Subject: Floor jack for repair shops

Hello,

We supply independent car repair shops and need a hydraulic floor service jack: wheeled, hand-pumped, for lifting one end or corner of a car. It will be sold in a set with jack stands that we already buy, so we need only the jack. We expect to sell 4,000 a year.

It must lift 3 short tons (26.7 kN). We will proof-load the first jacks at 1.5 times that. The saddle has to go under a car at 160 mm or less and reach at least 420 mm. It should be at least 90 mm across and stay within 3 degrees of level, and the car must go straight up, not be dragged sideways. At no height should the jack lift more than 125% of its rating.

One person pumps it, with no more than 450 N at the grip and no more than 40 strokes to full height. The handle must be at least 900 mm long, so that the user stands clear of the car, and should come back up by itself between strokes. Lowering must be slow and controlled from the same place. An empty jack must sink without being pushed.

Without its handle, the jack must fit a space 750 mm long and 420 mm wide, and the handle must stow in the same length. We want 35 kg or less, because people lift it into vans.

It will be used several times a day on concrete floors, often wet and dirty, in unheated shops from 0 to 40 °C. Customers stock ISO VG 32 oil and ordinary grease guns.

The factory is a general maker of garage equipment. It machines, cuts, presses, welds and coats steel, and has regular suppliers for castings, forgings, extrusions, mouldings, springs, heat treatment, plating and standard parts.

Regards,
Purchasing, garage equipment

**Design reasoning**

**Getting 260 mm of lift out of 160 mm of height**

The saddle must rise at least 260 mm from a closed height of 160 mm. A vertical ram under the saddle can't do that in one stage, because its travel is longer than the space it folds into. Several telescoping stages could, but each adds a seal and a loose bearing under a car. I choose a long arm with the ram lying flat in the frame.

The arm is 328 mm from shaft to saddle pin and swings from 11 degrees below horizontal to 53 above. That takes the saddle from 145 to 468 mm. A saddle fixed to the arm would tilt with it, and one left free on its pin would topple, since the load sits above the pin. So two guide links make a parallelogram with arm, frame and saddle carrier.

The saddle also moves about 134 mm along the frame as the arm swings. The jack therefore has to roll under load: two fixed wheels, 90 x 42 mm, in front and two swivelling casters behind.

**Where the ram goes**

At the lowest height the load acts 323 mm from the arm shaft, and the ram pulls on a heel 77.5 mm below it. The ram force is 26.7 x 323 / 77.5 = 111 kN. A longer heel would reduce this, but the pin joint there already passes only 16 mm above the floor.

A ram pushing straight on the heel would have to lie wholly behind it. Instead, the ram pushes a crosshead forward, and two 160 mm links lead back past the cylinder to the heel. This saves the links' length: the body is 625 mm long, where the direct layout with the same arm would need 785 and break the 750 limit.

Each link carries 55.6 kN in tension. Its eye, 64 mm across with a 35 mm bore and 8 mm thick, sees 55,600 / (29 x 8) = 240 MPa. S355 would yield at the proof load, so the links are 42CrMo4. Pressure on the heel pin is 55,600 / (35 x 8) = 199 MPa, so the pins are case-hardened and the eyes packed with moly grease.

**Pressure, strokes and the user's arm**

A 45 mm bore has 1,590 mm2, which gives 70 MPa at 111 kN. I allow 76 MPa with friction in the pins. The 56 mm barrel then has a hoop stress of 76 x (56² + 45²) / (56² - 45²) = 353 MPa, so it is tempered 42CrMo4 and not plain tube. The tank is a thin 76 mm tube round the barrel. It leaves 1.5 mm to the arm's ears on each side, so the power unit can't grow wider.

The plunger is 16 mm with a 24 mm stroke, 4.8 ml each time. Full height takes 31 strokes. Its force is 76 x 201 = 15.3 kN on a lever of at most 23.6 mm, against about 1,020 mm to the grip: 354 N. A 14 mm plunger would need about 40 strokes even with no loss in the valves, which leaves no margin. An 18 mm one would take 448 N before the pump's own friction.

The joined handle is 1,012 mm long. It bolts together from two halves, the longer 551 mm. A torsion spring on one pivot bolt raises it after each stroke.

**One handle for pumping and lowering**

A release knob on the valve block would make the user reach down beside the car. Instead, twisting the handle turns a star gear, which meshes with a like gear on the release rod. The gears meet on the handle's pivot axis, so they stay in mesh at any handle angle. Their teeth are short and round-ended, so that they don't butt. The rod opens its ball by 1.5 mm over 309 degrees, and a stop screw keeps it from coming out. A return spring draws the empty ram home.

**Carrying 111 kN through a light frame**

The mass limit speaks for folded plate rather than a cast frame. The side plates are 6 mm S355 with an outward top flange. At the arm shaft each side takes about 57 kN. On the plate alone that is 57,000 / (25 x 6) = 380 MPa, above yield, so an 8 mm ring is welded inside and brings it to 163 MPa.

The valve block's wings push on thrust bars welded at the tail. Its two M12 screws are spared that thrust and hold the block against the plunger's downward push of 15.3 kN. The wings reach from 24 to 96 mm above the floor, because the links' slope moves the line of thrust up and down during a lift.

The arm is a 6 mm channel that deepens toward the shaft, which keeps its bending stress near 160 MPa over most of its length. The front axle carries up to 10.9 kN a wheel, 25 mm out from the plate's middle: about 355 MPa in 20 mm 42CrMo4.

The carrier and its top plate are S700MC. They see an estimated 350 MPa at worst at rated load, so the proof load, at 350 x 1.5 = 525 MPa, would bend S355 for good. Thicker plate has no room between arm and guide links. The carrier's bends have a 12 mm radius, twice its thickness, so that the stronger steel doesn't crack.

**Making 4,000 a year**

- Plates, links, pads and rings are laser-cut, which needs no blanking dies. The side plates and carrier are bent on a press brake. Arm, caster brackets and saddle repay simple press tools and need generous radii.
- Valve block, socket and wheels are sand-cast ductile iron, with draft and machining stock. The block's oilways are straight drillings that can be plugged.
- Shafts, heel pins, ram, cylinder and valve parts are turned. Rivets, shoulder bolts and caster races are cold-headed. The barrel is honed, and has lead-ins where seals slide on.
- Balls, O-rings, piston cup, circlips, screws, strainer and an M6 grease nipple are bought. The seals suit ISO VG 32 oil.
- Most outside steel is painted, powder-coated, zinc-plated or blackened, with seal faces and close fits masked. The springs and caster races are bare and need grease.

**Order of assembly**

Frame, arm and carrier are welded and coated first. The valves go into the block. The ram enters the cylinder from the rear, so its cup passes no hole. The cylinder is screwed into the block, the tank slides over it, and the gland nut closes both. The unit is filled with 0.26 litre and its relief valve set against a gauge, because the torsion spring later covers the cap.

The power unit goes into the frame from below, and the guide links are bolted on. The arm, with drive links and carrier, comes in from above. Then come the guide-link rivet, arm shaft and ram pin, then the socket with its spring, the tie rods, wheels, casters and saddle.

**Check against the brief**

- Rated load: to be tested. 1.5 proof load: to be tested. The carrier's plates see an estimated 525 MPa against a yield of 700, which leaves a quarter in hand for softening beside the welds. In the block, the edge where the cross gallery meets the pump bore is estimated at 390 MPa against the iron's 320, so it may yield locally. That edge must be rounded or the iron be a stronger grade, and the stress worked out again. A proof load set on the raised jack is held by the outlet ball and doesn't reach the relief valve. Only if that load is pumped up must the valve be shut off, as it has to open by 125%.
- Saddle height: met, 145 mm (at most 160) and 468 mm (at least 420).
- Saddle width: met, 102 mm against 90.
- Level: to be tested at the lowest height. The parallelogram is true, but arm and guide links are only 23 mm apart there, measured square to them, and the pins and bolts have up to 2.4 mm of play in all. That is 1.2 mm either way from the middle, and if all of it fell one way, the saddle would lean by 3 degrees. If the first jacks come near that, the guide links' eyes, now 0.5 mm larger than their bolts, must be bored closer.
- Straight lift: not shown yet. It holds as long as the wheels can roll, and their drag under the rated load on a dirty floor has to be measured.
- Overload at 125%: missed. At 86 MPa the valve opens at 86 / 76 = 113% at the lowest height, but at about 165% at the top, where the ram has more leverage. One pressure setting can't follow the arm. Nor can it count on friction: in freely running pins 70 MPa lifts the rated load, not 76, and the top figure grows to 165 x 76 / 70 = 179%. The arm must ease the valve's spring as it rises, to less than 86 x 125 / 179 = 60 MPa at the top; how has to be worked out.
- Hand force and strokes: met, 354 N (an estimated 380 with all friction) of the 450 allowed, and 31 strokes of 40.
- Handle length and stowing: met, 1,012 mm where 900 is asked, and 551 mm in a space of 750.
- Handle return: to be tested. The spring is highly stressed and may break before 100,000 strokes, about 3,200 lifts. A break only lets the handle sink, but then it no longer returns by itself, so a less stressed spring, with more or wider turns, has to be worked out.
- Controlled lowering: missed. Fully open under the rated load, the 3 mm release seat would pass about a litre a second; the cylinder holds 0.15, so the car would drop. The release needs a flow valve that throttles under load yet lets an empty jack sink, to be sized and tested.
- Sinking empty: to be tested. I estimate 234 N of pull where it is weakest, against up to 190 N of seal friction.
- Space: met, 685 mm long with the socket pushed right down and 369 mm wide with the casters turned out, inside 750 x 420.
- Mass: missed, an estimated 39 kg against 35. The block's thick wings and the steel frame account for much of it. At least 4 kg must come out. Side plates and arm weigh about 12 kg, so plate a third thinner, of a stronger steel, would save nearly 4, and ribbed wings the rest; the strength of all three has to be worked out again. Stronger steel is no stiffer, so the arm's free lower edges, which the load compresses, must also be checked for buckling.
- Oil and grease gun: met, with NBR and polyurethane seals and a DIN 71412 nipple.
- Wet floors, 0 to 40 °C and daily use: to be tested. The tank is sealed, so its air falls to about half an atmosphere at full height, and the pump must still fill then.

The model that follows doesn't have the changes to relief valve, lowering, mass, handle spring and gallery edge yet. These five hold up its release.

design.py (build123d, millimetres) builds the pieces and their assembly, and ends with product, the parts list, where each made piece names the folder of its shop programs. Part 1 of 2:

FILE: design.py
"""Hydraulic floor service jack, 3 ton. x runs from the front axle to the tail, y across, z up."""
from math import asin, atan2, cos, degrees, hypot, radians, sin, sqrt, tan

from build123d import *

RATED_LOAD, RATED_BAR = 26700, 760  # 3 short tons, and the pressure that lifts them from the lowest height, with the pins' friction

# Frame; places are (x, z)
PLATE_T, PLATE_R, INSIDE = 6, 6, 80
OUTSIDE = INSIDE + PLATE_T
NOSE, TAIL, SILL, TOP = -20, 580, 20, 160
FLANGE_AT, FLANGE_SLOPE, FLANGE_W, RELIEF_W = (38, 85), 11.8, (37, 24), 5
FLANGE_L = 404  # the bend runs out behind the arm shaft's hole
AXLE, SHAFT, GUIDE, PIVOT = (0, 45), (422, 136), (361, 102), (514, 134)
MOUNT = (514, 65)
TIE_X, TIE_Z, TIE_PITCH, TIE_D, TIE_L, TIE_THREAD = 565, 67, 46, 9, 196, 22
BAR_W, BAR_H, BAR_T = 20, 86, 8  # the valve block thrusts against these bars
PAD_L, PAD_W, PAD_T, PAD_SHIFT = 66, 40, 10, 7
RING_D, RING_T = 48, 8
CROSS_D, CROSS = 10, (150, 31)  # holds the plates apart under the lowered arm
SHAFT_D, SHAFT_L, AXLE_D, AXLE_BODY, AXLE_L = 25, 182, 20, 22, 245
CLIPS = {20: (19, 1.2), 25: (23.9, 1.2)}  # DIN 471: groove and thickness
WHEEL_D, WHEEL_W, WHEEL_Y, HUB_D, HUB_Z = 90, 42, 106, 32, (-19.5, 9.5)
DRAFT, STOCK = 1.5, 2  # on the castings

# Casters
STEM, BRACKET_Z, BRACKET_T, BRACKET_R = (485, 137), 88, 5, 12
BRACKET_W, BRACKET_L, SKIRT = (100, 76), 86, (43, 16)
RACE_D, RACE_T, RACE_GAP, BALL_CIRCLE, BALLS, BALL_D, STEM_D = 46, 5, 4.5, 37, 14, 8, 16
FORK_T, FORK_R, FORK_W, FORK_X, FORK_EYE, TRAIL = 4, 4, 42, (-20, 27), 14, 18
ROLLER_D, ROLLER_W, RIVET_D, RIVET_HEAD = 56, 26, 10, (13, 1.5)
FORK_Z = BRACKET_Z - BRACKET_T - 2 * RACE_T - RACE_GAP
FORK_H = FORK_Z - ROLLER_D / 2

# Lift arm; its places are measured from the arm shaft
TILT = 13.5
ARM_T, ARM_R, ARM_W, ARM_TOP, ARM_NOSE, ARM_ROOT = 6, 8, 119, 25, -350, -20
TIP, NOTCH_W, NOTCH_X = (-328, 6), 48, -296
HEEL, HEEL_R, HEEL_D, BELLY = (25, -84), 30, 25, ((-345, -18), (-16, -114), (25, -114))
EAR_T, EAR_Y, EAR_FRONT = 5, 39.5, -85  # each drive link runs between a cheek and an ear
TUBE_D, TUBE_L, TONGUE_W, WRAP = 38, 143, 100, 90  # the tongue is welded along the tube
DOUBLER_T, DOUBLER = 3, ((-18, -109), (-8, -28), (26, -22), (51, -84), (37, -109))  # on the cheek round the heel pin
SLEEVE_D, SLEEVE_L = 50, (TUBE_L - ARM_W) / 2
NIPPLE_Y, NIPPLE_ANGLE = -28, 15
PIN_D, GUIDE_D, LINK_T, LINK_W, LINK_Y, LINK_END, SPACER_T = 22, 24, 8, 40, 70, 18, 3
DRIVE_L, DRIVE_T, DRIVE_W, DRIVE_EYE, DRIVE_Y, DRIVE_D = 160, 8, 30, 32, 45, 35  # the eyes are bored, and packed with moly grease
STAY_D, STAY_X = 10, 40  # ties the drive links together ahead of the crosshead
CARRIER_T, CARRIER_R, CARRIER_W, CARRIER_L, CARRIER_TOP = 6, 12, 133, 80, 38
CAP_W, CAP_T = 104, 8
BUSH_D, BUSH_BORE, BUSH_L, BUSH_WELD = 44, 32, 30, 3  # the saddle's stem turns in it
STEM_COLLAR, STEM_WELD = 36, 5  # they carry the rated load on one lug
SADDLE_D, SADDLE_T, SADDLE_H, SADDLE_R, SADDLE_FLARE, LUG_W, LUG_H, LUG_SLANT = 102, 6, 19, 15, 25, 42, 6, 30
FOOT_CIRCLE, FOOT_D, FOOT_H = 56, 14, 2.5

# Power unit: 45 bore and 16 plunger, so about 31 strokes to full height
RAM_Z, BORE, BARREL_D, BARREL_L, GASKET_T = 58, 45, 56, 162, 1.5
BLOCK_SEAT, BLOCK_FLOOR, BLOCK_REAR, DECK = 498, 517, TIE_X - BAR_W / 2, 112
WING_Z, WING_T = (24, 96), 41  # the block's wings meet the thrust bars above and below the drive links' line, which rises and falls with the arm
VALVE_X, VALVE_Y, PUMP, PORT_R, PORT_D = 530, 24, (533, -54), 31.5, 4
GALLERY_Z, GALLERY_D, GALLERY_SEAT, GALLERY_FACE, GALLERY_ROOM = 49, 7, 30, 47, 22
INLET, OUTLET, RELEASE, RELIEF = (44, 6, 8), (55, 9, 11), (76, 3, 6), (56, 2, 4)  # seat height, throat, ball
SEAT_ANGLE, CHECK_DECK, CHECK_PLUG_L, RELEASE_TAP = 140, 101, 20, (85, 81)  # the release thread's end, and its hole's floor
PILOT_D, PILOT_L, UNDERCUT, BARREL_THREAD = 53, (7, 12), (56.5, 4), 19  # plain pilots centre the cylinder in gland and block
FOOT_SEAL, BLOCK_PILOT = (48.8, 5), 10  # the cylinder's end carries an O-ring and its back-up ring
FOOT_LEAD_L, FOOT_LEAD_ANGLE, FOOT_LEAD_R = 1.2, 20, 1  # the O-ring is stretched on over this blended lead-in
TANK_D, TANK_T, TANK_L, FILL_Z, FILL_D = 76, 1.5, 149.5, 113, 8  # the dry unit takes 0.26 litre of oil, which keeps the strainer covered at full height
NECK_D, NECK_L, NECK_GROOVE = 72.8, 10, (69.8, 3, 2.7)  # the tank sits on a neck at each end; root, start and width of its O-ring's groove
GLAND_SEAT, GLAND_L, GLAND_HEX, GLAND_SKIRT, GLAND_GROOVE = 7, 14, (46, 12), (65, 23), (34.8, -23, 4)
VENT, BYPASS = (5, 30), (1.2, 51.5)  # holes in the cylinder's wall: diameter, and distance from the gland
RAM_D, RAM_L, RAM_THREAD, NOSE_D, NOSE_L = 30, 157, 16, 12, 23
PISTON_L, PISTON_NOSE, PISTON_SOCKET, PISTON_GROOVE, STUB = 65, (40, 34), 28, (35, 42, 10), (20, 3)  # groove: root, start, width
BACK_UP_T, CUP_L, FEED_D, FEED_R = 1.5, 8, 3, 19.5
CROSSHEAD_D, CROSSHEAD_FLAT, POST_Y, POST_X, SPRING_Z, SPRING_D, SPRING_WIRE = 45, 17, -30, 506, 100, 14, 1.8
PLUNGER_D, PLUNGER_L = 16, 56
ROD_D, ROD_BORE_L, RELEASE_PITCH, RELEASE_LIFT, FLANGE_D, STOP_R, STOP_L = 14, 10, 1.75, 1.5, 20, 14.5, 10
FOLLOWER_T, RELIEF_SPRING_L, CHECK_SPRING_D, PLUG_L = 4, 27, 8, 12

# Handle socket; its places are measured from the pivot
GEAR_R, GEAR_T, TEETH = 16, 4, 10  # the gears mesh on the pivot's axis, so at any angle of the handle
TOOTH_ROOT, TOOTH_TIP, TOOTH_W = 10.5, 18, (4, 3.4)  # short, round teeth don't butt when the handle leans
SEAT_D, SEAT_FLATS, SQUARE, HOOD_R, SOCKET_FLOOR = 12, 10.2, 15, 21, 55
SOCKET_D, SOCKET_BORE, SOCKET_Z, SET_BOLT_Z, SET_BOSS = 44, 35, (48, 134), 66, 29
WEB_X, WEB_Y, WALL, BOSS_R, BOSS_Y = (-27, -9), (-74, 78), 9, 15, INSIDE - 0.5
BRIDGE_Z = (DECK - PIVOT[1], -12)
DRIVE_PIN, DRIVE_PIN_D, EAR_GAP, PIVOT_D, SPINDLE_D = (14, 19), 12, 22, 14, 14
HEAD_X, HEAD_Z, HEAD_T = (-13, 22), (-17, 18), 20
COIL_WIRE, COIL_R, COIL_PITCH, COIL_TURNS, COIL_Y, COIL_LEGS, KNEE_R = 5, 12, 5.3, 8, 23, (32, 25, 32), 10

# Handle
HANDLE_D, HANDLE_T, LOWER_L, UPPER_L, COLLAR_D, FOOT_L = 32, (2.5, 1.5), 493, 486, 34.6, 20
PLUG_IN = 12  # foot and spigot inside their tubes
SPIGOT_LEN, SPIGOT_CONE, SPIGOT_BORE, CROSS_BOLT = 52, 10, 21, 43
GRIP_D, GRIP_BORE, GRIP_L, GRIP_END, GRIP_BAND, RIBS = 38, 31, 96, 3, 12, 48


def swung(point, angle, about=(0, 0)):
    """An (x, z) place turned about y."""
    c, s = cos(radians(angle)), sin(radians(angle))
    return about[0] + point[0] * c + point[1] * s, about[1] - point[0] * s + point[1] * c


def crosshead_x(tilt):
    x, z = swung(HEEL, tilt, SHAFT)
    return x - sqrt(DRIVE_L ** 2 - (z - RAM_Z) ** 2)


def ball_z(seat):
    z, throat, ball = seat
    return z + sqrt(ball ** 2 - throat ** 2) / 2


TOE = (GUIDE[0] - SHAFT[0], GUIDE[1] - SHAFT[1])  # the parallelogram's short side
PORT_Z = sqrt(PORT_R ** 2 - VALVE_Y ** 2)
# (y, z) from the ram's axis: suction, relief return and release return open into the tank, delivery and release feed into the cylinder
PORTS = (-VALVE_Y, -PORT_Z), (VALVE_Y, PORT_Z), (0, PORT_R), (-20, 3), (0, 13)
BLOCK_FRONT, GLAND_X = BLOCK_SEAT - NECK_L, BLOCK_FLOOR - BARREL_L
GALLERY_CONE = (8.5 - GALLERY_D) / 2 / tan(radians(59))
FOLLOWER_Z = ball_z(RELIEF) + 1
CHECK_SPRING_Z = ball_z(OUTLET) + sqrt(OUTLET[2] ** 2 - (CHECK_SPRING_D - 1.6) ** 2) / 2
CHECK_SPRING_L = CHECK_DECK + GASKET_T - CHECK_PLUG_L - CHECK_SPRING_Z
POST_FOOT = SPRING_Z + 7 - 40 - RAM_Z
RETURN_SPRING_L = POST_X - crosshead_x(TILT) - 6
FLANGE = Plane((FLANGE_AT[0], 0, FLANGE_AT[1]), x_dir=Vector(1, 0, 0).rotate(Axis.Y, -FLANGE_SLOPE), z_dir=(0, -1, 0))
CUT = Mode.SUBTRACT


def along_x(y=0, z=0):
    return Plane((0, y, z), x_dir=(0, 1, 0), z_dir=(1, 0, 0))


def along_y(x=0, z=0):
    return Plane((x, 0, z), x_dir=(1, 0, 0), z_dir=(0, 1, 0))


def along_z(x=0, y=0):
    return Plane((x, y, 0))


def rod(d, start, end, axis=Plane.XY, mode=Mode.ADD):
    """Adds a round feature to the piece that is being built."""
    with Locations(axis.offset((start + end) / 2)):
        Cylinder(d / 2, abs(end - start), mode=mode)


def bore(d, start, end, axis=Plane.XY):
    rod(d, start, end, axis, CUT)


def groove(d, start, width):
    bore(4 * d, start, start + width)
    rod(d, start, start + width)


def taper(first, second, start, end, axis=Plane.XY):
    """Cuts a cone from the first diameter to the second."""
    with Locations(axis.offset((start + end) / 2)):
        Cone(first / 2, second / 2, end - start, mode=CUT)


def rim(piece, z, pick=-1):
    """The largest (or, with 0, the smallest) circle at height z."""
    return piece.edges().filter_by(GeomType.CIRCLE).filter_by_position(Axis.Z, z - 0.001, z + 0.001).sort_by(SortBy.RADIUS)[pick]


def make_ring(inner, outer, length):
    with BuildPart() as p:
        rod(outer, 0, length)
        bore(inner, 0, length)
    return p.part


def make_channel(width, top, depth, thickness, radius, start, end):
    """A bent U along x, open downward."""
    with BuildPart() as p:
        with BuildSketch(Plane.YZ.offset(start)):
            with Locations((0, top - depth)):
                RectangleRounded(width, 2 * depth, radius + thickness)
                RectangleRounded(width - 2 * thickness, 2 * (depth - thickness), radius, mode=CUT)
                Rectangle(width, depth, align=(Align.CENTER, Align.MAX), mode=CUT)
        extrude(amount=end - start)
    return p.part


# ---- Frame

def plate_web():
    """The side plate below its flange."""
    slope = Location(FLANGE_AT, FLANGE_SLOPE)
    root = -PLATE_R - PLATE_T
    run_out, *step = [(slope * Pos(u, v)).position for u, v in ((FLANGE_L, root), (-RELIEF_W / 2, root), (-RELIEF_W / 2, -PLATE_T))]
    brow = (NOSE, FLANGE_AT[1] - PLATE_T + (NOSE - FLANGE_AT[0]) * tan(radians(FLANGE_SLOPE)))
    with BuildSketch() as s:
        with BuildLine():
            Polyline((TAIL - 50, TOP), run_out, *step, brow, (NOSE, SILL), (TAIL, SILL), (TAIL, TOP - 46))
            RadiusArc((TAIL, TOP - 46), (TAIL - 50, TOP), -60)
        make_face()
        fillet([v for v in s.vertices() if v.X < 0 or v.Y < AXLE[1]], 6)
        with Locations(slope * Pos(-RELIEF_W / 2, root + 8)):
            SlotOverall(21, RELIEF_W, rotation=90, mode=CUT)  # bend relief
        for place, d in ((AXLE, AXLE_D + 0.2), (GUIDE, 16.5), (MOUNT, 13), *[((TIE_X, TIE_Z + k * TIE_PITCH / 2), 10.5) for k in (-1, 1)]):
            with Locations(place):
                Circle(d / 2, mode=CUT)
    return s.sketch


def make_near_plate():
    with BuildPart() as p:
        with BuildSketch(Plane(FLANGE.origin, x_dir=(0, 1, 0), z_dir=FLANGE.x_dir)):
            RectangleRounded(100, 100, PLATE_R + PLATE_T, align=Align.MAX)
            with Locations((-PLATE_T, -PLATE_T)):
                RectangleRounded(100, 100, PLATE_R, align=Align.MAX, mode=CUT)
            Rectangle(FLANGE_W[0], PLATE_R + PLATE_T, align=Align.MAX, mode=Mode.INTERSECT)
        extrude(amount=FLANGE_L)
        with BuildSketch(FLANGE * Rot(90, 0, 0)):  # the flange narrows toward the tail
            Polygon((0, FLANGE_W[0]), (FLANGE_L, FLANGE_W[1]), (FLANGE_L, FLANGE_W[0]), align=None)
        extrude(amount=PLATE_T, both=True, mode=CUT)
        extrude(Plane.XZ * plate_web(), PLATE_T)
        bore(SHAFT_D, -PLATE_T - 1, 0, along_y(*SHAFT))
        bore(16, -PLATE_T, 0, along_y(*PIVOT))  # M16 x 1.5
    return p.part


def make_far_plate():
    return mirror(make_near_plate(), Plane.XZ)


def make_axle():
    with BuildPart() as p:
        rod(AXLE_BODY, AXLE_L / 2 - INSIDE, AXLE_L / 2 + INSIDE)
        rod(AXLE_D - 0.15, 0, AXLE_L)
        chamfer([rim(p, 0), rim(p, AXLE_L)], 0.5)
        for z in (2, AXLE_L - 3.3):
            groove(CLIPS[AXLE_D][0], z, 1.3)
    return p.part


def make_cross_rod():
    with BuildPart() as p:
        rod(CROSS_D, -INSIDE, INSIDE)
    return p.part


def make_pivot_pad():
    with BuildPart() as p:
        with BuildSketch():
            with Locations((PAD_SHIFT, 0)):
                SlotOverall(PAD_L, PAD_W)
        extrude(amount=PAD_T)
        bore(16, 0, PAD_T)  # M16 x 1.5
    return p.part


def make_shaft_ring():
    return make_ring(SHAFT_D, RING_D, RING_T)


def make_thrust_bar():
    with BuildPart() as p:
        with BuildSketch():
            RectangleRounded(BAR_W, BAR_H, 2)
            with GridLocations(0, TIE_PITCH, 1, 2):
                Circle(10.5 / 2, mode=CUT)
        extrude(amount=BAR_T)
    return p.part


def make_tie_rod():
    with BuildPart() as p:
        rod(TIE_D, 0, TIE_L)
        for z in (0, TIE_L - TIE_THREAD):
            rod(10, z, z + TIE_THREAD)  # M10, rolled
    return p.part


def bracket_form(inset):
    """The caster bracket's outer face, or a face so far inside it; the side plate is at y = 0."""
    root, tip = BRACKET_W[0] / 2, BRACKET_W[1] / 2
    back = root + (root - tip) * 0.4
    with BuildPart() as p:
        with BuildSketch() as s:
            with BuildLine():
                Polyline((tip, BRACKET_L - 8), (back, -31), (-back, -31), (-tip, BRACKET_L - 8))
                ThreePointArc((-tip, BRACKET_L - 8), (0, BRACKET_L), (tip, BRACKET_L - 8))
            make_face()
            fillet(s.vertices().group_by(Axis.Y)[-1], 20)
            if inset:
                offset(amount=-inset)
        extrude(s.sketch.moved(Pos(0, 0, -inset)), inset - 60)
        fillet([e for e in p.edges().group_by(Axis.Z)[-1] if e.center().Y > 0], BRACKET_R - inset)
    return p.part


def make_caster_bracket():
    with BuildPart() as p:
        add(bracket_form(0))
        add(bracket_form(BRACKET_T), mode=CUT)
        with BuildSketch(Plane.YZ) as skirt:  # the skirt deepens toward the side plate
            Polygon((0, 1), (0, -SKIRT[0]), (8, -SKIRT[0]), (58, -SKIRT[1]), (BRACKET_L + 1, -SKIRT[1]), (BRACKET_L + 1, 1), align=None)
            fillet(skirt.vertices().filter_by_position(Axis.X, 50, 60), 50)
        extrude(amount=BRACKET_W[0], both=True, mode=Mode.INTERSECT)
        bore(12.5, -BRACKET_T, 0, along_z(0, STEM[1] - OUTSIDE))
    return p.part


# ---- Wheels and casters

def make_wheel(d, width, shift, hub_d, hub_z, hole, band):
    """A cast wheel: rim, web and hub, parted at the web (z = 0)."""
    low, high, lean, web = shift - width / 2, shift + width / 2, 0.05, 2.25
    with BuildPart() as p:
        with BuildSketch(Plane.XZ) as s:
            upper = [(hub_d / 2, hub_z[1]), (hub_d / 2 + lean * hub_z[1], web), (d / 2 - band - lean * high, web), (d / 2 - band, high)]
            lower = [(d / 2 - band, low), (d / 2 - band + lean * low, -web), (hub_d / 2 - lean * hub_z[0], -web), (hub_d / 2, hub_z[0])]
            Polygon((0, hub_z[0]), *reversed(lower), (d / 2, low), (d / 2, high), *reversed(upper), (0, hub_z[1]), align=None)
            fillet([v for v in s.vertices() if abs(abs(v.Y) - web) < 0.01], 3)
            chamfer(s.vertices().group_by(Axis.X)[-1], 1)
        revolve(axis=Axis.Z)
        bore(hole, *hub_z)
    return p.part


def make_front_wheel():
    return make_wheel(WHEEL_D, WHEEL_W, 2, HUB_D, HUB_Z, AXLE_D, 4)


def make_caster_wheel():
    half = FORK_W / 2 - FORK_T - 0.5
    return make_wheel(ROLLER_D, ROLLER_W, 0, 20, (-half, half), RIVET_D, 4)


def fork_leg():
    knee = -FORK_H / 2 + 3
    with BuildSketch() as s:
        with BuildLine():
            front, rear = [Vector(TRAIL, -FORK_H) + Vector(FORK_EYE, 0).rotate(Axis.Z, a) for a in (225, 25)]
            Polyline(rear, (FORK_X[1], knee), (FORK_X[1], 0), (FORK_X[0], 0), (FORK_X[0], knee), front)
            ThreePointArc(front, (TRAIL, -FORK_H - FORK_EYE), rear)
        make_face()
        with Locations((TRAIL, -FORK_H)):
            Circle(RIVET_D / 2, mode=CUT)
    return s.sketch


def make_caster_fork():
    with BuildPart() as p:
        add(make_channel(FORK_W, 0, 70, FORK_T, FORK_R, -50, 50))
        extrude(Plane.XZ * fork_leg(), FORK_W, both=True, mode=Mode.INTERSECT)
        bore(STEM_D, -FORK_T, 0)
    return p.part


def make_ball_race():
    with BuildPart() as p:
        rod(RACE_D, 0, RACE_T)
        bore(STEM_D, 0, RACE_T)
        with Locations((0, 0, RACE_T + RACE_GAP / 2 + 0.2)):
            Torus(BALL_CIRCLE / 2, BALL_D / 2 + 0.2, mode=CUT)
    return p.part


def make_shoulder_bolt(head, shoulder, thread):
    """Each is (size, length), the hexagon across flats, the thread with its pitch; the shoulder ends at z = 0 and the thread points up."""
    with BuildPart() as p:
        add(make_hexagon(*head).moved(Pos(0, 0, -shoulder[1]) * Rot(180, 0, 0)))
        rod(shoulder[0], -shoulder[1], 0)
        rod(thread[0] - 0.65 * thread[2], 0, thread[2])
        rod(thread[0], thread[2], thread[1])
        chamfer(rim(p, thread[1]), 1)
    return p.part


CASTER_STEM = (22, 5), (STEM_D - 0.25, BRACKET_Z - BRACKET_T - FORK_Z + FORK_T + 0.3), (12, 20, 1.75)
GUIDE_BOLT = (30, 5), (GUIDE_D - 0.5, INSIDE - LINK_Y + 0.4), (16, 20, 2)  # runs in the link's laser-cut, coated eye
STEM_SLOT = (2, 3)


def make_caster_stem():
    """A screwdriver in its tip holds it while the nut is run down."""
    with BuildPart() as p:
        add(make_shoulder_bolt(*CASTER_STEM))
        with Locations((0, 0, CASTER_STEM[2][1])):
            Box(STEM_D, STEM_SLOT[0], 2 * STEM_SLOT[1], mode=CUT)
    return p.part


def make_guide_bolt():
    return make_shoulder_bolt(*GUIDE_BOLT)


def make_caster_axle():
    return make_rivet(RIVET_D - 0.2, FORK_W, RIVET_HEAD)

# ---- Lift arm, links and saddle

def arm_side():
    """The arm's cheek below its bend, open at the top round the pivot tube."""
    brow = ARM_TOP - ARM_T - ARM_R
    heel_rear = Vector(HEEL) + Vector(HEEL_R, 0).rotate(Axis.Z, 20)
    with BuildSketch() as s:
        with BuildLine():
            Polyline(heel_rear, (30, brow - 4), (ARM_ROOT + ARM_T, brow - 4), (ARM_ROOT, brow - 4), (ARM_ROOT, brow), (ARM_NOSE, brow), (ARM_NOSE, -10), *BELLY)
            RadiusArc(BELLY[-1], heel_rear, -HEEL_R)
        make_face()
        Circle(TUBE_D / 2 + 0.15, mode=CUT)
        with Locations(HEEL):
            Circle(HEEL_D / 2, mode=CUT)
    return s.sketch


def arm_back():
    """The flat of the arm's top, with the notch for the saddle bush and the root of the tongue."""
    flat = ARM_W - 2 * (ARM_T + ARM_R)
    with BuildSketch() as s:
        with Locations((ARM_NOSE, 0)):
            Rectangle(-ARM_NOSE, flat, align=(Align.MIN, Align.CENTER))
            SlotOverall(2 * (NOTCH_X - ARM_NOSE), NOTCH_W, mode=CUT)
        Rectangle(-ARM_ROOT, TONGUE_W, align=(Align.MAX, Align.CENTER))
        with Locations(*[(ARM_ROOT + ARM_T / 2, side * (flat / 2 + 7)) for side in (-1, 1)]):
            SlotOverall(20, ARM_T, rotation=90, mode=CUT)  # bend reliefs
    return s.sketch


NIPPLE = Plane((0, NIPPLE_Y, 0), x_dir=(0, 1, 0), z_dir=Vector(0, 0, 1).rotate(Axis.Y, NIPPLE_ANGLE))

def make_lift_arm():
    with BuildPart() as p:
        add(make_channel(ARM_W, ARM_TOP, 40, ARM_T, ARM_R, ARM_NOSE, ARM_ROOT))
        split(bisect_by=Plane.XY.offset(ARM_TOP - ARM_T - ARM_R))
        with Locations((ARM_NOSE, 0, 0)):
            Box(-2 * ARM_NOSE, ARM_W - 2 * (ARM_T + ARM_R), 100, mode=CUT)
        extrude(Pos(0, 0, ARM_TOP) * arm_back(), -ARM_T)
        for y in (ARM_W / 2, ARM_T - ARM_W / 2):
            extrude(Plane.XZ.offset(-y) * arm_side(), ARM_T)
        with BuildSketch(Plane.YZ):  # the tongue wraps the pivot tube
            with Locations((0, ARM_TOP - ARM_T / 2)):
                Rectangle(TONGUE_W, ARM_T)
        revolve(axis=Axis.Y, revolution_arc=WRAP)
        bore(PIN_D, -ARM_W, ARM_W, along_y(*TIP))
        bore(13, 15, 30, NIPPLE)
    return p.part


def make_arm_ear():
    """Welded under the arm's back and round the pivot tube."""
    top, seat = ARM_TOP - ARM_T, TUBE_D / 2 + 0.15
    front, rear = [Vector(HEEL) + Vector(HEEL_R, 0).rotate(Axis.Z, a) for a in (225, 20)]
    with BuildPart() as p:
        with BuildSketch():
            with BuildLine():
                Polyline(rear, (34, -6), (0, -6), (0, 0), (-seat, 0), (-seat, top), (EAR_FRONT, top), (EAR_FRONT, top - 12), front)
                ThreePointArc(front, (HEEL[0], HEEL[1] - HEEL_R), rear)
            make_face()
            Circle(seat, mode=CUT)
            with Locations(HEEL):
                Circle(DRIVE_D / 2, mode=CUT)
        extrude(amount=EAR_T / 2, both=True)
    return p.part


def make_heel_doubler():
    with BuildPart() as p:
        with BuildSketch() as s:
            Polygon(*reversed(DOUBLER), align=None)
            fillet(s.vertices(), 6)
            with Locations(HEEL):
                Circle(HEEL_D / 2, mode=CUT)
        extrude(amount=DOUBLER_T / 2, both=True)
    return p.part


def make_arm_sleeve():
    with BuildPart() as p:
        add(make_ring(TUBE_D + 0.3, SLEEVE_D, SLEEVE_L))
        chamfer(rim(p, SLEEVE_L, 0), 3)  # the weld to the tube is dressed flush
    return p.part


def make_pivot_tube():
    with BuildPart() as p:
        add(make_ring(SHAFT_D, TUBE_D, TUBE_L).moved(Pos(0, 0, -TUBE_L / 2)))
        bore(6, 0, TUBE_D, along_x(0, NIPPLE_Y))  # M6 for the grease nipple
    return p.part


def make_arm_shaft():
    with BuildPart() as p:
        rod(SHAFT_D - 0.1, 0, SHAFT_L)
        chamfer(p.edges().filter_by(GeomType.CIRCLE), 0.5)
        for z in (SHAFT_L / 2 - OUTSIDE - 1.4, SHAFT_L / 2 + OUTSIDE + 0.1):
            groove(CLIPS[SHAFT_D][0], z, 1.3)
    return p.part


HEEL_STEP, HEEL_CLIP = ARM_W / 2 - ARM_T - EAR_Y - 0.2, ARM_W / 2 + DOUBLER_T - EAR_Y + 0.1
HEEL_PIN_L = HEEL_CLIP + 3.5


def make_heel_pin():
    """Goes in from the inside; its step and a circlip hold it in the cheek."""
    with BuildPart() as p:
        rod(DRIVE_D - 0.2, 0, HEEL_STEP)
        rod(HEEL_D - 0.2, HEEL_STEP, HEEL_PIN_L)
        chamfer([rim(p, 0), rim(p, HEEL_PIN_L)], 0.5)
        groove(CLIPS[HEEL_D][0], HEEL_CLIP, 1.3)
    return p.part


def drive_link_outline(eye=DRIVE_D):
    """The crosshead's eye is at the origin."""
    with BuildSketch() as s:
        with Locations((0, 0), (DRIVE_L, 0)):
            Circle(DRIVE_EYE)
        Rectangle(DRIVE_L, DRIVE_W, align=(Align.MIN, Align.CENTER))
        SlotCenterPoint((-STAY_X / 2, 0), (-STAY_X, 0), 20)
        fillet([v for v in s.vertices() if 0 < v.X < DRIVE_L and abs(v.Y) > 1], 40)
        fillet([v for v in s.vertices() if -STAY_X < v.X < 0], 8)
        with Locations((0, 0), (DRIVE_L, 0)):
            Circle(eye / 2, mode=CUT)
    return s.sketch


def make_drive_link():
    with BuildPart() as p:
        extrude(drive_link_outline(), DRIVE_T)
        with Locations((-STAY_X, 0, DRIVE_T)):
            CounterSinkHole(3.3, 6.75, counter_sink_angle=90)
    return p.part


def make_link_stay():
    with BuildPart() as p:
        rod(STAY_D, -DRIVE_Y, DRIVE_Y)
        for side in (-1, 1):
            bore(6, side * (DRIVE_Y - 13), side * DRIVE_Y)  # M6
    return p.part


def make_guide_link():
    half = hypot(*TIP) / 2
    with BuildPart() as p:
        with BuildSketch():
            with BuildLine():
                nose, edge = -half - 6, LINK_W / 2
                ThreePointArc((nose, -edge), (-half - LINK_END, 0), (nose, edge))
                ThreePointArc((half, -edge), (half + edge, 0), (half, edge))
                for side in (-1, 1):
                    Line((nose, side * edge), (half, side * edge))
            make_face()
            for x, d in ((-half, PIN_D), (half, GUIDE_D)):
                with Locations((x, 0)):
                    Circle(d / 2, mode=CUT)
        extrude(amount=LINK_T / 2, both=True)
    return p.part


LINK_SPAN, PIN_HEAD, DIMPLE = 2 * (LINK_Y + LINK_T), (25, 1), (6, 1.5)


def make_rivet(d, grip, head, dimple=None):
    """Spun over at both ends."""
    end = grip / 2 + head[1]
    with BuildPart() as p:
        rod(d, -grip / 2, grip / 2)
        for side in (-1, 1):
            rod(head[0], side * grip / 2, side * end)
        if dimple:
            taper(dimple[0], 0, -end, dimple[1] - end)
            taper(0, dimple[0], end - dimple[1], end)
    return p.part


def make_carrier_pin():
    return make_rivet(PIN_D - 0.3, CARRIER_W, PIN_HEAD, DIMPLE)


def make_link_pin():
    return make_rivet(PIN_D - 0.3, LINK_SPAN, PIN_HEAD, DIMPLE)


def make_link_spacer():
    """Welded on the carrier's leg, it bears the link pin close to the link."""
    return make_ring(PIN_D, 30, SPACER_T)


def carrier_leg():
    half = CARRIER_L / 2
    with BuildSketch() as s:
        with BuildLine():
            front, under = Vector(TOE) + Vector(LINK_END, 0).rotate(Axis.Z, 125), Vector(TOE) - (0, LINK_END)
            Polyline(under, (-10, under.Y), (half, -3), (half, CARRIER_TOP), (-half, CARRIER_TOP), (-half, 3), front)
            RadiusArc(front, under, -LINK_END)
        make_face()
        with Locations((0, 0), TOE):
            Circle(PIN_D / 2, mode=CUT)
    return s.sketch


def make_carrier():
    with BuildPart() as p:
        add(make_channel(CARRIER_W, CARRIER_TOP, 110, CARRIER_T, CARRIER_R, -100, 100))
        extrude(Plane.XZ * carrier_leg(), CARRIER_W, both=True, mode=Mode.INTERSECT)
        bore(BUSH_D + 0.3, 20, CARRIER_TOP)
    return p.part


def make_top_plate():
    with BuildPart() as p:
        with BuildSketch():
            RectangleRounded(CARRIER_L - 2, CAP_W, 2)
            Circle(BUSH_D / 2 + 0.15, mode=CUT)
        extrude(amount=CAP_T)
    return p.part


def make_saddle_bush():
    with BuildPart() as p:
        add(make_ring(BUSH_BORE, BUSH_D, BUSH_L))
        chamfer(rim(p, BUSH_L), BUSH_WELD)  # the weld to the top plate is dressed flush
    return p.part


def saddle_form(inset):
    """The dish's underside, or a face so far above it, with its three embossed feet."""
    flare, high = radians(SADDLE_FLARE), SADDLE_H + 10
    radius = SADDLE_D / 2 - inset / cos(flare)
    slope = tan(flare)
    with BuildPart() as p:
        with BuildSketch(Plane.XZ) as s:
            Polygon((0, inset), (radius - slope * (SADDLE_H - inset), inset), (radius + slope * (high - SADDLE_H), high), (0, high), align=None)
            fillet(s.vertices().group_by(Axis.Y)[0].sort_by(Axis.X)[-1], SADDLE_R - inset)
        revolve(axis=Axis.Z)
        with Locations((0, 0, inset - FOOT_H)), PolarLocations(FOOT_CIRCLE / 2, 3):
            Cone(FOOT_D / 2 - 0.4 * inset, FOOT_D / 2 - 0.4 * inset + 6, 6, align=(Align.CENTER, Align.CENTER, Align.MIN))
    return p.part


def make_saddle():
    with BuildPart() as p:
        add(saddle_form(0))
        add(saddle_form(SADDLE_T), mode=CUT)
        split(bisect_by=Plane.XY.offset(SADDLE_H), keep=Keep.BOTTOM)
        with BuildSketch(Plane.XY.offset(SADDLE_H - LUG_H)):  # four notches leave four lugs
            with PolarLocations(0, 4), Locations((LUG_W / 2, LUG_W / 2)):
                Rectangle(SADDLE_D, SADDLE_D, align=Align.MIN)
        extrude(amount=LUG_H, taper=-LUG_SLANT, mode=CUT)
        bore(BUSH_BORE, 0, SADDLE_T)
    return p.part


def make_saddle_stem():
    with BuildPart() as p:
        rod(BUSH_BORE - 0.3, 2 - BUSH_L, FOOT_H + SADDLE_T)
        rod(STEM_COLLAR, 0, FOOT_H)
        chamfer(rim(p, 2 - BUSH_L), 1.5)
        chamfer(rim(p, FOOT_H + SADDLE_T), STEM_WELD)  # filled with weld from above and dressed flush
    return p.part


# ---- Power unit

def block_casting():
    """The valve block before it is drilled, drafted from its rear face."""
    rear = Plane.YZ.offset(BLOCK_REAR + STOCK)
    with BuildPart() as p:
        pads = [(20, -INSIDE - 2, INSIDE + 2, MOUNT[1], WING_Z[1]), (40, -69, 36, 35, DECK + 3), (WING_T, -INSIDE - 3, INSIDE + 3, WING_Z[0], MOUNT[1]), (59, -16, 16, RAM_Z, DECK + 4),
                (54, -INSIDE - 3, INSIDE + 3, MOUNT[1] - 11, MOUNT[1] + 16), (56, POST_Y - 10, 0, RAM_Z, SPRING_Z - 5)]
        for depth, y0, y1, z0, z1 in pads:
            with BuildSketch(rear):
                with Locations((y0, z0)):
                    RectangleRounded(y1 - y0, z1 - z0, 4, align=Align.MIN)
            extrude(amount=-depth - STOCK, taper=DRAFT)
        for radius, front in ((TANK_D / 2 + 6, BLOCK_SEAT), (TANK_D / 2 + 2.5, BLOCK_FRONT)):
            with BuildSketch(rear):
                with Locations((0, RAM_Z)):
                    Circle(radius)
            extrude(amount=front - BLOCK_REAR - 2 * STOCK, taper=DRAFT)
    return p.part


def seat(d, valve, axis):
    """A bore that ends in a cone; the ball is coined into the edge of the reamed throat with one blow."""
    z, throat, _ = valve
    top = z + (d - throat) / 2 / tan(radians(SEAT_ANGLE / 2))
    taper(throat, d, z, top, axis)
    bore(d, top, DECK, axis)


BLOCK_UNDERCUT = BLOCK_FLOOR - BLOCK_PILOT - UNDERCUT[1]


def make_neck():
    """Centres the tank and carries its O-ring; z = 0 is the shoulder."""
    with BuildPart() as p:
        rod(NECK_D, 0, NECK_L)
        chamfer(rim(p, NECK_L), 0.5)
        groove(*NECK_GROOVE)
    return p.part


def make_valve_block():
    axis, check, release, relief = along_x(0, RAM_Z), along_z(VALVE_X, -VALVE_Y), along_z(VALVE_X, 0), along_z(VALVE_X, VALVE_Y)
    gallery = along_y(VALVE_X, GALLERY_Z)
    with BuildPart() as p:
        add(block_casting())
        with Locations((BLOCK_SEAT, 0, DECK)):  # machined front, rear, deck and sides
            Box(BLOCK_REAR - BLOCK_SEAT, 2 * INSIDE, DECK, align=(Align.MIN, Align.CENTER, Align.MAX), mode=Mode.INTERSECT)
        add(make_neck().moved(Pos(BLOCK_SEAT, 0, RAM_Z) * Rot(0, -90, 0)))
        bore(BARREL_D, BLOCK_FRONT, BLOCK_UNDERCUT, axis)  # M56 x 1.5
        bore(UNDERCUT[0], BLOCK_UNDERCUT, BLOCK_FLOOR - BLOCK_PILOT, axis)
        taper(BARREL_D - 1.5, PILOT_D, BLOCK_FLOOR - BLOCK_PILOT, BLOCK_FLOOR - BLOCK_PILOT + 2, axis)
        bore(PILOT_D, BLOCK_FRONT, BLOCK_FLOOR, axis)
        for y, z in PORTS:
            bore(PORT_D, BLOCK_FRONT, VALVE_X, along_x(y, RAM_Z + z))
        for d, valve, place in ((OUTLET[1], INLET, check), (12.5, OUTLET, check), (8.5, RELEASE, release), (12.5, RELIEF, relief)):
            seat(d, valve, place)
        for d, floor in ((INLET[1], RAM_Z - PORT_Z - 3), (14, CHECK_DECK - CHECK_PLUG_L - 1), (22, CHECK_DECK)):
            bore(d, floor, DECK, check)  # M14 x 1.5
        for d, floor in ((RELEASE[1], RAM_Z + PORTS[4][1] - 1), (10.2, RELEASE_TAP[1]), (12, RELEASE_TAP[0]), (ROD_D, DECK - ROD_BORE_L)):
            bore(d, floor, DECK, release)  # M12, left hand
        for d, floor in ((RELIEF[1], GALLERY_Z), (14, DECK - 26)):
            bore(d, floor, DECK, relief)  # M14 x 1.5
        bore(PLUNGER_D, GALLERY_Z - 5, DECK, along_z(*PUMP))
        for d, end in ((GALLERY_D, PUMP[1] + 4.5), (8.5, GALLERY_SEAT + GALLERY_CONE), (10, GALLERY_SEAT + 4)):
            bore(d, end, GALLERY_FACE, gallery)  # M10
        bore(GALLERY_ROOM, GALLERY_FACE, INSIDE, gallery)  # spot face, and room for the holders of drill and tap
        taper(GALLERY_D, 8.5, GALLERY_SEAT, GALLERY_SEAT + GALLERY_CONE, gallery)
        for place, d in ((PUMP, PLUNGER_D), ((VALVE_X, 0), ROD_D)):  # lead-ins for the O-rings
            taper(d, d + 2 * tan(radians(30)), DECK - 1, DECK, along_z(*place))
        bore(6, DECK - 14, DECK, along_z(VALVE_X + STOP_R, 0))  # M6
        bore(6, SPRING_Z - 18, DECK, along_z(POST_X, POST_Y))
        for side in (-1, 1):
            bore(12, side * (INSIDE - 20), side * INSIDE, along_y(*MOUNT))  # M12
    return p.part


def make_cylinder():
    """z runs from the gland end to the block; both ends are threaded M56 x 1.5 and screwed home, metal to metal."""
    with BuildPart() as p:
        rod(BARREL_D, PILOT_L[0], BARREL_L - PILOT_L[1])
        rod(PILOT_D - 0.04, 0, BARREL_L - FOOT_SEAL[1])
        rod(FOOT_SEAL[0], 0, BARREL_L)
        chamfer(rim(p, BARREL_L), FOOT_LEAD_L * tan(radians(FOOT_LEAD_ANGLE)), FOOT_LEAD_L, reference=p.faces().sort_by(Axis.Z)[-1])
        fillet(rim(p, BARREL_L - FOOT_LEAD_L), FOOT_LEAD_R)
        chamfer([rim(p, z) for z in (PILOT_L[0], BARREL_L - PILOT_L[1])], 1)
        chamfer(rim(p, 0), 0.5)
        bore(BORE, 0, BARREL_L)
        taper(BORE, BORE + 1.6, BARREL_L - 2.5, BARREL_L)  # the piston goes in here, so its cup passes no hole
        bore(VENT[0], -BARREL_D, BARREL_D, along_x(0, VENT[1]))  # the room round the ram is part of the tank
        bore(BYPASS[0], 0, BARREL_D, along_x(0, BYPASS[1]))  # the cup's lip passes it just before the piston meets the gland: oil returns and the lift ends
    return p.part


def make_tank():
    inner = TANK_D - 2 * TANK_T
    with BuildPart() as p:
        add(make_ring(inner, TANK_D, TANK_L))
        taper(inner + 1.4, inner, 0, 2)  # lead-ins for the O-rings
        taper(inner, inner + 1.4, TANK_L - 2, TANK_L)
        bore(FILL_D, 0, TANK_D, along_x(0, FILL_Z))
    return p.part


GLAND_PILOT = PILOT_L[0] - 2


def make_gland_nut():
    """z = 0 bears on the cylinder's end, so the hexagon drives the cylinder home too. The iron bore is the ram's bearing, in oil behind its O-ring."""
    with BuildPart() as p:
        rod(TANK_D, -GLAND_L, -GLAND_SEAT)
        chamfer(rim(p, -GLAND_L), 2)
        add(make_neck().moved(Pos(0, 0, -GLAND_SEAT)))
        rod(GLAND_SKIRT[0], 0, GLAND_SKIRT[1])
        with BuildSketch(Plane.XY.offset(-GLAND_L)):
            RegularPolygon(GLAND_HEX[0] / 2, 6, major_radius=False)
        extrude(amount=-GLAND_HEX[1])
        bore(RAM_D, -GLAND_L - GLAND_HEX[1], 0)
        bore(PILOT_D, 0, GLAND_PILOT)
        bore(UNDERCUT[0], GLAND_PILOT, GLAND_PILOT + UNDERCUT[1])
        bore(BARREL_D, GLAND_PILOT, GLAND_SKIRT[1])  # M56 x 1.5
        bore(GLAND_GROOVE[0], GLAND_GROOVE[1], GLAND_GROOVE[1] + GLAND_GROOVE[2])
    return p.part


def make_ram():
    """z = 0 is the shoulder that bears on the crosshead."""
    with BuildPart() as p:
        rod(RAM_D - 0.08, 0, RAM_L)
        rod(NOSE_D - 0.2, -NOSE_L, 0)
        rod(12, RAM_L, RAM_L + RAM_THREAD)  # M12 x 1.5, set with thread locker
        chamfer([rim(p, z) for z in (-NOSE_L, 0, RAM_L, RAM_L + RAM_THREAD)], 1)
        groove(9.6, RAM_L, 3)
        bore(4, -NOSE_D, NOSE_D, along_x(0, -CROSSHEAD_FLAT))
    return p.part


def make_piston():
    """The ram's ground end centres it. Its stub bottoms in the block at the lowest height; its nose keeps its iron lands far from the gland at the highest."""
    with BuildPart() as p:
        rod(BORE - 0.08, PISTON_NOSE[1], PISTON_L)
        chamfer(p.edges().filter_by(GeomType.CIRCLE), 1)
        rod(PISTON_NOSE[0], 0, PISTON_NOSE[1])
        groove(*PISTON_GROOVE)
        rod(STUB[0], PISTON_L, PISTON_L + STUB[1])
        bore(RAM_D, 0, PISTON_SOCKET)
        bore(10.5, 0, PISTON_SOCKET + RAM_THREAD + 7)
        bore(12, 0, PISTON_SOCKET + RAM_THREAD + 3)  # M12 x 1.5
        bore(FEED_D, sum(PISTON_GROOVE[1:]), PISTON_L, along_z(FEED_R, 0))  # leads the pressure to the cup
    return p.part


CROSSHEAD_END = DRIVE_Y + DRIVE_T - 0.2


def make_crosshead():
    """The ram enters from +x; +y is up."""
    with BuildPart() as p:
        rod(CROSSHEAD_D, -CROSSHEAD_D / 2, CROSSHEAD_D / 2)
        rod(DRIVE_D + 5, 0.2 - DRIVE_Y, DRIVE_Y - 0.2)
        rod(DRIVE_D - 0.2, -CROSSHEAD_END, CROSSHEAD_END)
        bore(RAM_D + 2, CROSSHEAD_FLAT, CROSSHEAD_D, along_x())
        bore(NOSE_D, CROSSHEAD_FLAT - NOSE_L - 2, CROSSHEAD_D, along_x())
        bore(4, -CROSSHEAD_D, CROSSHEAD_D, along_y())
        bore(6, POST_FOOT, CROSSHEAD_D, along_y(0, -POST_Y))
    return p.part


PLUNGER_TIP = HEAD_Z[0] - PLUNGER_L
PLUNGER_GROOVES = (PLUNGER_D - 3.2, (PLUNGER_TIP + 4, PLUNGER_TIP + 12), 4)  # root, starts, width


def head_outline(slot):
    with BuildSketch() as s:
        with Locations((HEAD_X[0], HEAD_Z[0])):
            Rectangle(HEAD_X[1] - HEAD_X[0], HEAD_Z[1] - HEAD_Z[0], align=Align.MIN)
        fillet(s.vertices().group_by(Axis.Y)[-1], 4)
        with Locations((HEAD_X[0], 0)):
            SlotOverall(38 + slot, slot, mode=CUT)
    return s.sketch


def make_plunger():
    """z = 0 is the middle of the slot for the drive pin."""
    with BuildPart() as p:
        rod(PLUNGER_D - 0.04, PLUNGER_TIP, HEAD_Z[0])
        chamfer(rim(p, PLUNGER_TIP), 1)
        groove(PLUNGER_D - 1, HEAD_Z[0] - 2, 2)  # grinding relief
        for z in PLUNGER_GROOVES[1]:
            groove(PLUNGER_GROOVES[0], z, PLUNGER_GROOVES[2])
        extrude(Plane.XZ * head_outline(DRIVE_PIN_D + 0.2), HEAD_T / 2, both=True)
    return p.part


GEAR_Z = PIVOT[1] - RELEASE_LIFT / 2  # the release gear rises past the handle's pivot as it unscrews
ROD_NOSE = ball_z(RELEASE) + RELEASE[2] / 2 - GEAR_Z
ROD_THREAD, ROD_NECK, ROD_BODY, ROD_FLANGE = [z - GEAR_Z for z in (90.8, 102.8, 105.5, DECK + STOP_L - RELEASE_LIFT)]
ROD_GROOVE = (ROD_D - 3.2, ROD_BODY + 1.3, 2.7)

def gear_seat(sign):
    """Two flats for the gear, and the M10 end for its nut, on the side of z that sign gives."""
    rod(SEAT_D - 0.1, -sign * GEAR_T / 2, sign * (GEAR_T / 2 - 0.2))
    with GridLocations(SEAT_FLATS + 4, 0, 2, 1):
        Box(4, SEAT_D, GEAR_T, mode=CUT)
    rod(10, 0, sign * 10.5)


def make_release_rod():
    """z = 0 is the middle of its gear."""
    with BuildPart() as p:
        gear_seat(1)
        rod(ROD_D - 0.1, ROD_BODY, -GEAR_T / 2)
        rod(FLANGE_D, ROD_FLANGE - 3, ROD_FLANGE)  # rises against the stop screw's head
        rod(9.6, ROD_NECK, ROD_BODY)
        rod(12, ROD_THREAD, ROD_NECK)  # M12, left hand
        chamfer(rim(p, ROD_THREAD), 1)
        rod(5, ROD_NOSE, ROD_THREAD)
        groove(*ROD_GROOVE)
    return p.part

def make_follower():
    with BuildPart() as p:
        rod(11, 0, FOLLOWER_T)
        rod(6.5, FOLLOWER_T, FOLLOWER_T + 6)
        cup = RELIEF[2] / sqrt(2) - 1
        Cone(cup, 0, cup, align=(Align.CENTER, Align.CENTER, Align.MIN), mode=CUT)
    return p.part


def make_fill_plug():
    """Shuts the tank, whose air takes up the ram's volume; z = 0 is the tank's outside."""
    with BuildPart() as p:
        with BuildSketch(Plane.XZ):
            neck = FILL_D / 2 + 0.5
            Polygon((0, -6), (neck - 1, -6), (neck + 0.6, -TANK_T - 0.3), (neck, -TANK_T - 0.3), (neck, 0), (7, 0), (6, 2.5), (3, 4), (0, 4), align=None)
        revolve(axis=Axis.Z)
        bore(4, -6, 1.5)
    return p.part


def make_check_spring():
    return make_ring(CHECK_SPRING_D - 1.6, CHECK_SPRING_D, CHECK_SPRING_L)


def make_relief_spring():
    return make_ring(7.1, 11.5, RELIEF_SPRING_L)


def make_return_spring():
    return make_ring(SPRING_D - 2 * SPRING_WIRE, SPRING_D, RETURN_SPRING_L)


# ---- Handle socket and release gears

PARTING = Plane.YZ.offset(-GEAR_R)  # through the tube's axis
TUBE = along_z(-GEAR_R, 0)
WEB_FACE = 1 - GEAR_R


def drafted(outline, front, rear):
    """A (y, z) outline drawn out from the parting to x = front and x = rear."""
    with BuildPart() as p:
        for x in (front, rear):
            extrude(PARTING * outline, x + GEAR_R, taper=1)
    return p.part


def slab(y0, y1, z0, z1, front=-60, rear=40):
    with BuildSketch() as s:
        with Locations((y0, z0)):
            Rectangle(y1 - y0, z1 - z0, align=Align.MIN)
    return drafted(s.sketch, front, rear)


def socket_hood(inset):
    """The hood in front of the gear, or, inset by its wall, the room inside it."""
    with BuildPart() as p:
        with BuildSketch(Plane.XZ):
            radius = HOOD_R + 6 - inset
            Polygon((0, -30), (radius, -30), (radius, 14), (radius - 6, 62), (0, 62), align=None)
        revolve(axis=Axis.Z)
    return p.part.moved(Pos(-GEAR_R, 0, 0))


def socket_room():
    return socket_hood(6) & slab(-40, 40, BRIDGE_Z[1], SOCKET_Z[0])


def socket_casting():
    """The yoke as cast, with stock on its bosses and foot."""
    (near, far), foot = WEB_Y, BRIDGE_Z[0] - STOCK
    with BuildSketch() as yoke:
        Polygon((near, -BOSS_R - 1), (far, -BOSS_R - 1), (far, 40), (16, 89), (-16, 89), (near, 45), align=None)
        fillet(yoke.vertices(), 5)
    with BuildSketch(Plane.YZ.offset(WEB_FACE)) as pocket:
        Polygon((near + WALL, -30), (far - WALL, -30), (far - WALL, 35), (16, 77), (-16, 77), (near + WALL, 40), align=None)
        fillet(pocket.vertices(), 3)
    with BuildSketch(Plane.XZ) as ear:
        Polygon((-GEAR_R, -BOSS_R), (6, 1 - BOSS_R), (28, 14), (28, 28), (12, 35), (-GEAR_R, 37), align=None)
        fillet(ear.vertices().group_by(Axis.X)[-1], 6)
    with BuildSketch(Plane.XZ) as boss:
        Circle(BOSS_R)
        Polygon((0, BOSS_R), (-GEAR_R, BOSS_R + 0.5), (WEB_X[0], BOSS_R), (WEB_X[0], -BOSS_R), (-GEAR_R, -BOSS_R - 0.5), (0, -BOSS_R), align=None)
    with BuildPart() as tube:
        rod(SOCKET_D, 40, SOCKET_Z[1] - 3, TUBE)
        rod(SOCKET_D + 5, SOCKET_Z[1] - 6, SOCKET_Z[1] + STOCK, TUBE)
        fillet(rim(tube, SOCKET_Z[1] - 6), 2.2)
        fillet(rim(tube, SOCKET_Z[1] + STOCK), 5.5)
        add(slab(-40, 40, SOCKET_Z[0], SOCKET_Z[1] + STOCK), mode=Mode.INTERSECT)
    with BuildPart() as recess:
        extrude(pocket.sketch, 20, taper=-2)
        fillet(recess.edges().group_by(Axis.X)[0], 2.5)
    with BuildPart() as p:
        add(drafted(yoke.sketch, *WEB_X))
        fillet([e for end in (0, -1) for e in p.edges().group_by(Axis.X)[end] if e.center().Z > BOSS_R], 2.5)
        add(socket_hood(0) & slab(-40, 40, foot, 60, rear=WEB_FACE))
        add(recess.part, mode=CUT)
        add(socket_room(), mode=CUT)
        add(tube.part)
        add(slab(-15, 15, foot, BRIDGE_Z[1], WEB_X[0], -6))  # the spindle's lower bearing
        add(slab(COIL_Y - 8, COIL_Y - 3, 14, 38, WEB_X[0] + 4, WEB_X[1]))  # seats the spring's leg
        with Locations(along_x(0, SET_BOLT_Z).offset(SET_BOSS - GEAR_R - 7)):
            Cone(10, 9, 14)
        for y in (near, PUMP[1] + EAR_GAP / 2):
            add(extrude(ear.sketch, 90, both=True, mode=Mode.PRIVATE) & slab(y, y + WALL, -40, 60))
        for y0, y1 in ((-BOSS_Y - STOCK, near + WALL), (far - WALL, BOSS_Y + STOCK)):
            add(extrude(boss.sketch, 90, both=True, mode=Mode.PRIVATE) & slab(y0, y1, -40, 60))
    return p.part


def make_socket():
    with BuildPart() as p:
        add(socket_casting())
        with Locations((0, 0, BRIDGE_Z[0])):  # machined bosses, foot and mouth
            Box(200, 2 * BOSS_Y, SOCKET_Z[1] - BRIDGE_Z[0], align=(Align.CENTER, Align.CENTER, Align.MIN), mode=Mode.INTERSECT)
        bore(SOCKET_BORE, SOCKET_FLOOR, SOCKET_Z[1], TUBE)
        bore(SPINDLE_D, SOCKET_Z[0] - 2, SOCKET_FLOOR, TUBE)
        bore(8, BRIDGE_Z[0], 0, TUBE)
        bore(10, -GEAR_R, 20, along_x(0, SET_BOLT_Z))  # M10
        bore(PIVOT_D, -INSIDE, WEB_Y[0] + WALL + 2, along_y())
        bore(PIVOT_D, WEB_Y[1] - WALL - 2, INSIDE, along_y())
        bore(DRIVE_PIN_D, -INSIDE, -30, along_y(*DRIVE_PIN))
    return p.part


DRIVE_PIN_CLIP = 2 * WALL + EAR_GAP + 0.7


def make_drive_pin():
    """Turns freely in the socket's ears; z = 0 is the underside of its head."""
    with BuildPart() as p:
        rod(15, -2, 0)
        rod(DRIVE_PIN_D - 0.06, 0, DRIVE_PIN_CLIP + 3.5)
        groove(9, DRIVE_PIN_CLIP, 1.15)
        groove(DRIVE_PIN_D - 0.8, 0, 1.5)  # grinding relief
    return p.part


CLIP_Z = SOCKET_Z[0] - 1.8


def make_spindle():
    """z = 0 is the middle of its gear."""
    with BuildPart() as p:
        gear_seat(-1)
        rod(7.8, BRIDGE_Z[0] + 1, 0)
        rod(SPINDLE_D - 0.2, GEAR_T / 2, SOCKET_FLOOR)
        groove(12, CLIP_Z, 1.35)
        with BuildSketch(Plane.XY.offset(SOCKET_FLOOR)):
            Circle(10)
            Rectangle(SQUARE, SQUARE, mode=Mode.INTERSECT)
        extrude(amount=12)
    return p.part


def make_star_gear():
    foot, crown = [w / 2 for w in TOOTH_W]
    with BuildPart() as p:
        with BuildSketch() as s:
            Circle(TOOTH_ROOT)
            with BuildSketch(mode=Mode.PRIVATE) as tooth:
                with BuildLine():
                    Polyline((TOOTH_TIP - crown, crown), (TOOTH_ROOT - 1, foot), (TOOTH_ROOT - 1, -foot), (TOOTH_TIP - crown, -crown))
                    ThreePointArc((TOOTH_TIP - crown, -crown), (TOOTH_TIP, 0), (TOOTH_TIP - crown, crown))
                make_face()
            with PolarLocations(0, TEETH):
                add(tooth.sketch)
            fillet([v for v in s.vertices() if abs(hypot(v.X, v.Y) - TOOTH_ROOT) < 0.01 and abs(v.Y) > 0.01], 0.8)
            with BuildSketch(mode=CUT):
                Circle(SEAT_D / 2 + 0.05)
                Rectangle(SEAT_FLATS + 0.2, 2 * SEAT_D, mode=Mode.INTERSECT)
        extrude(amount=GEAR_T / 2, both=True)
    return p.part


PIVOT_THREAD, PIVOT_HEAD, SHORT_PIN, LONG_PIN = PLATE_T + PAD_T + 3.5, (24, 10), 15, 58


def make_pivot_bolt(pin):
    """Under the head an M16 x 1.5 thread, then the plain pin."""
    with BuildPart() as p:
        add(make_hexagon(*PIVOT_HEAD))
        rod(16, -PIVOT_THREAD, 0)
        rod(PIVOT_D - 0.2, -PIVOT_THREAD - pin, 0)
        chamfer(rim(p, -PIVOT_THREAD - pin), 1)
    return p.part


def make_short_pivot_bolt():
    return make_pivot_bolt(SHORT_PIN)


def make_long_pivot_bolt():
    return make_pivot_bolt(LONG_PIN)


def leg_angle(length, reach):
    """The slant at which a leg's tip stands so far off the coil's axis."""
    return degrees(asin(reach / hypot(length, COIL_R)) - atan2(COIL_R, length))


# The spring raises the handle; one leg bears on the socket's web, the other has a knee and lies on the far thrust bar
BAR_TOP = TIE_Z + BAR_H / 2
COIL_START = 180 + leg_angle(COIL_LEGS[0], -WEB_FACE - COIL_WIRE / 2)
COIL_ANGLE = 360 * COIL_TURNS + 270 - leg_angle(COIL_LEGS[1], PIVOT[1] - BAR_TOP - COIL_WIRE / 2) - COIL_START
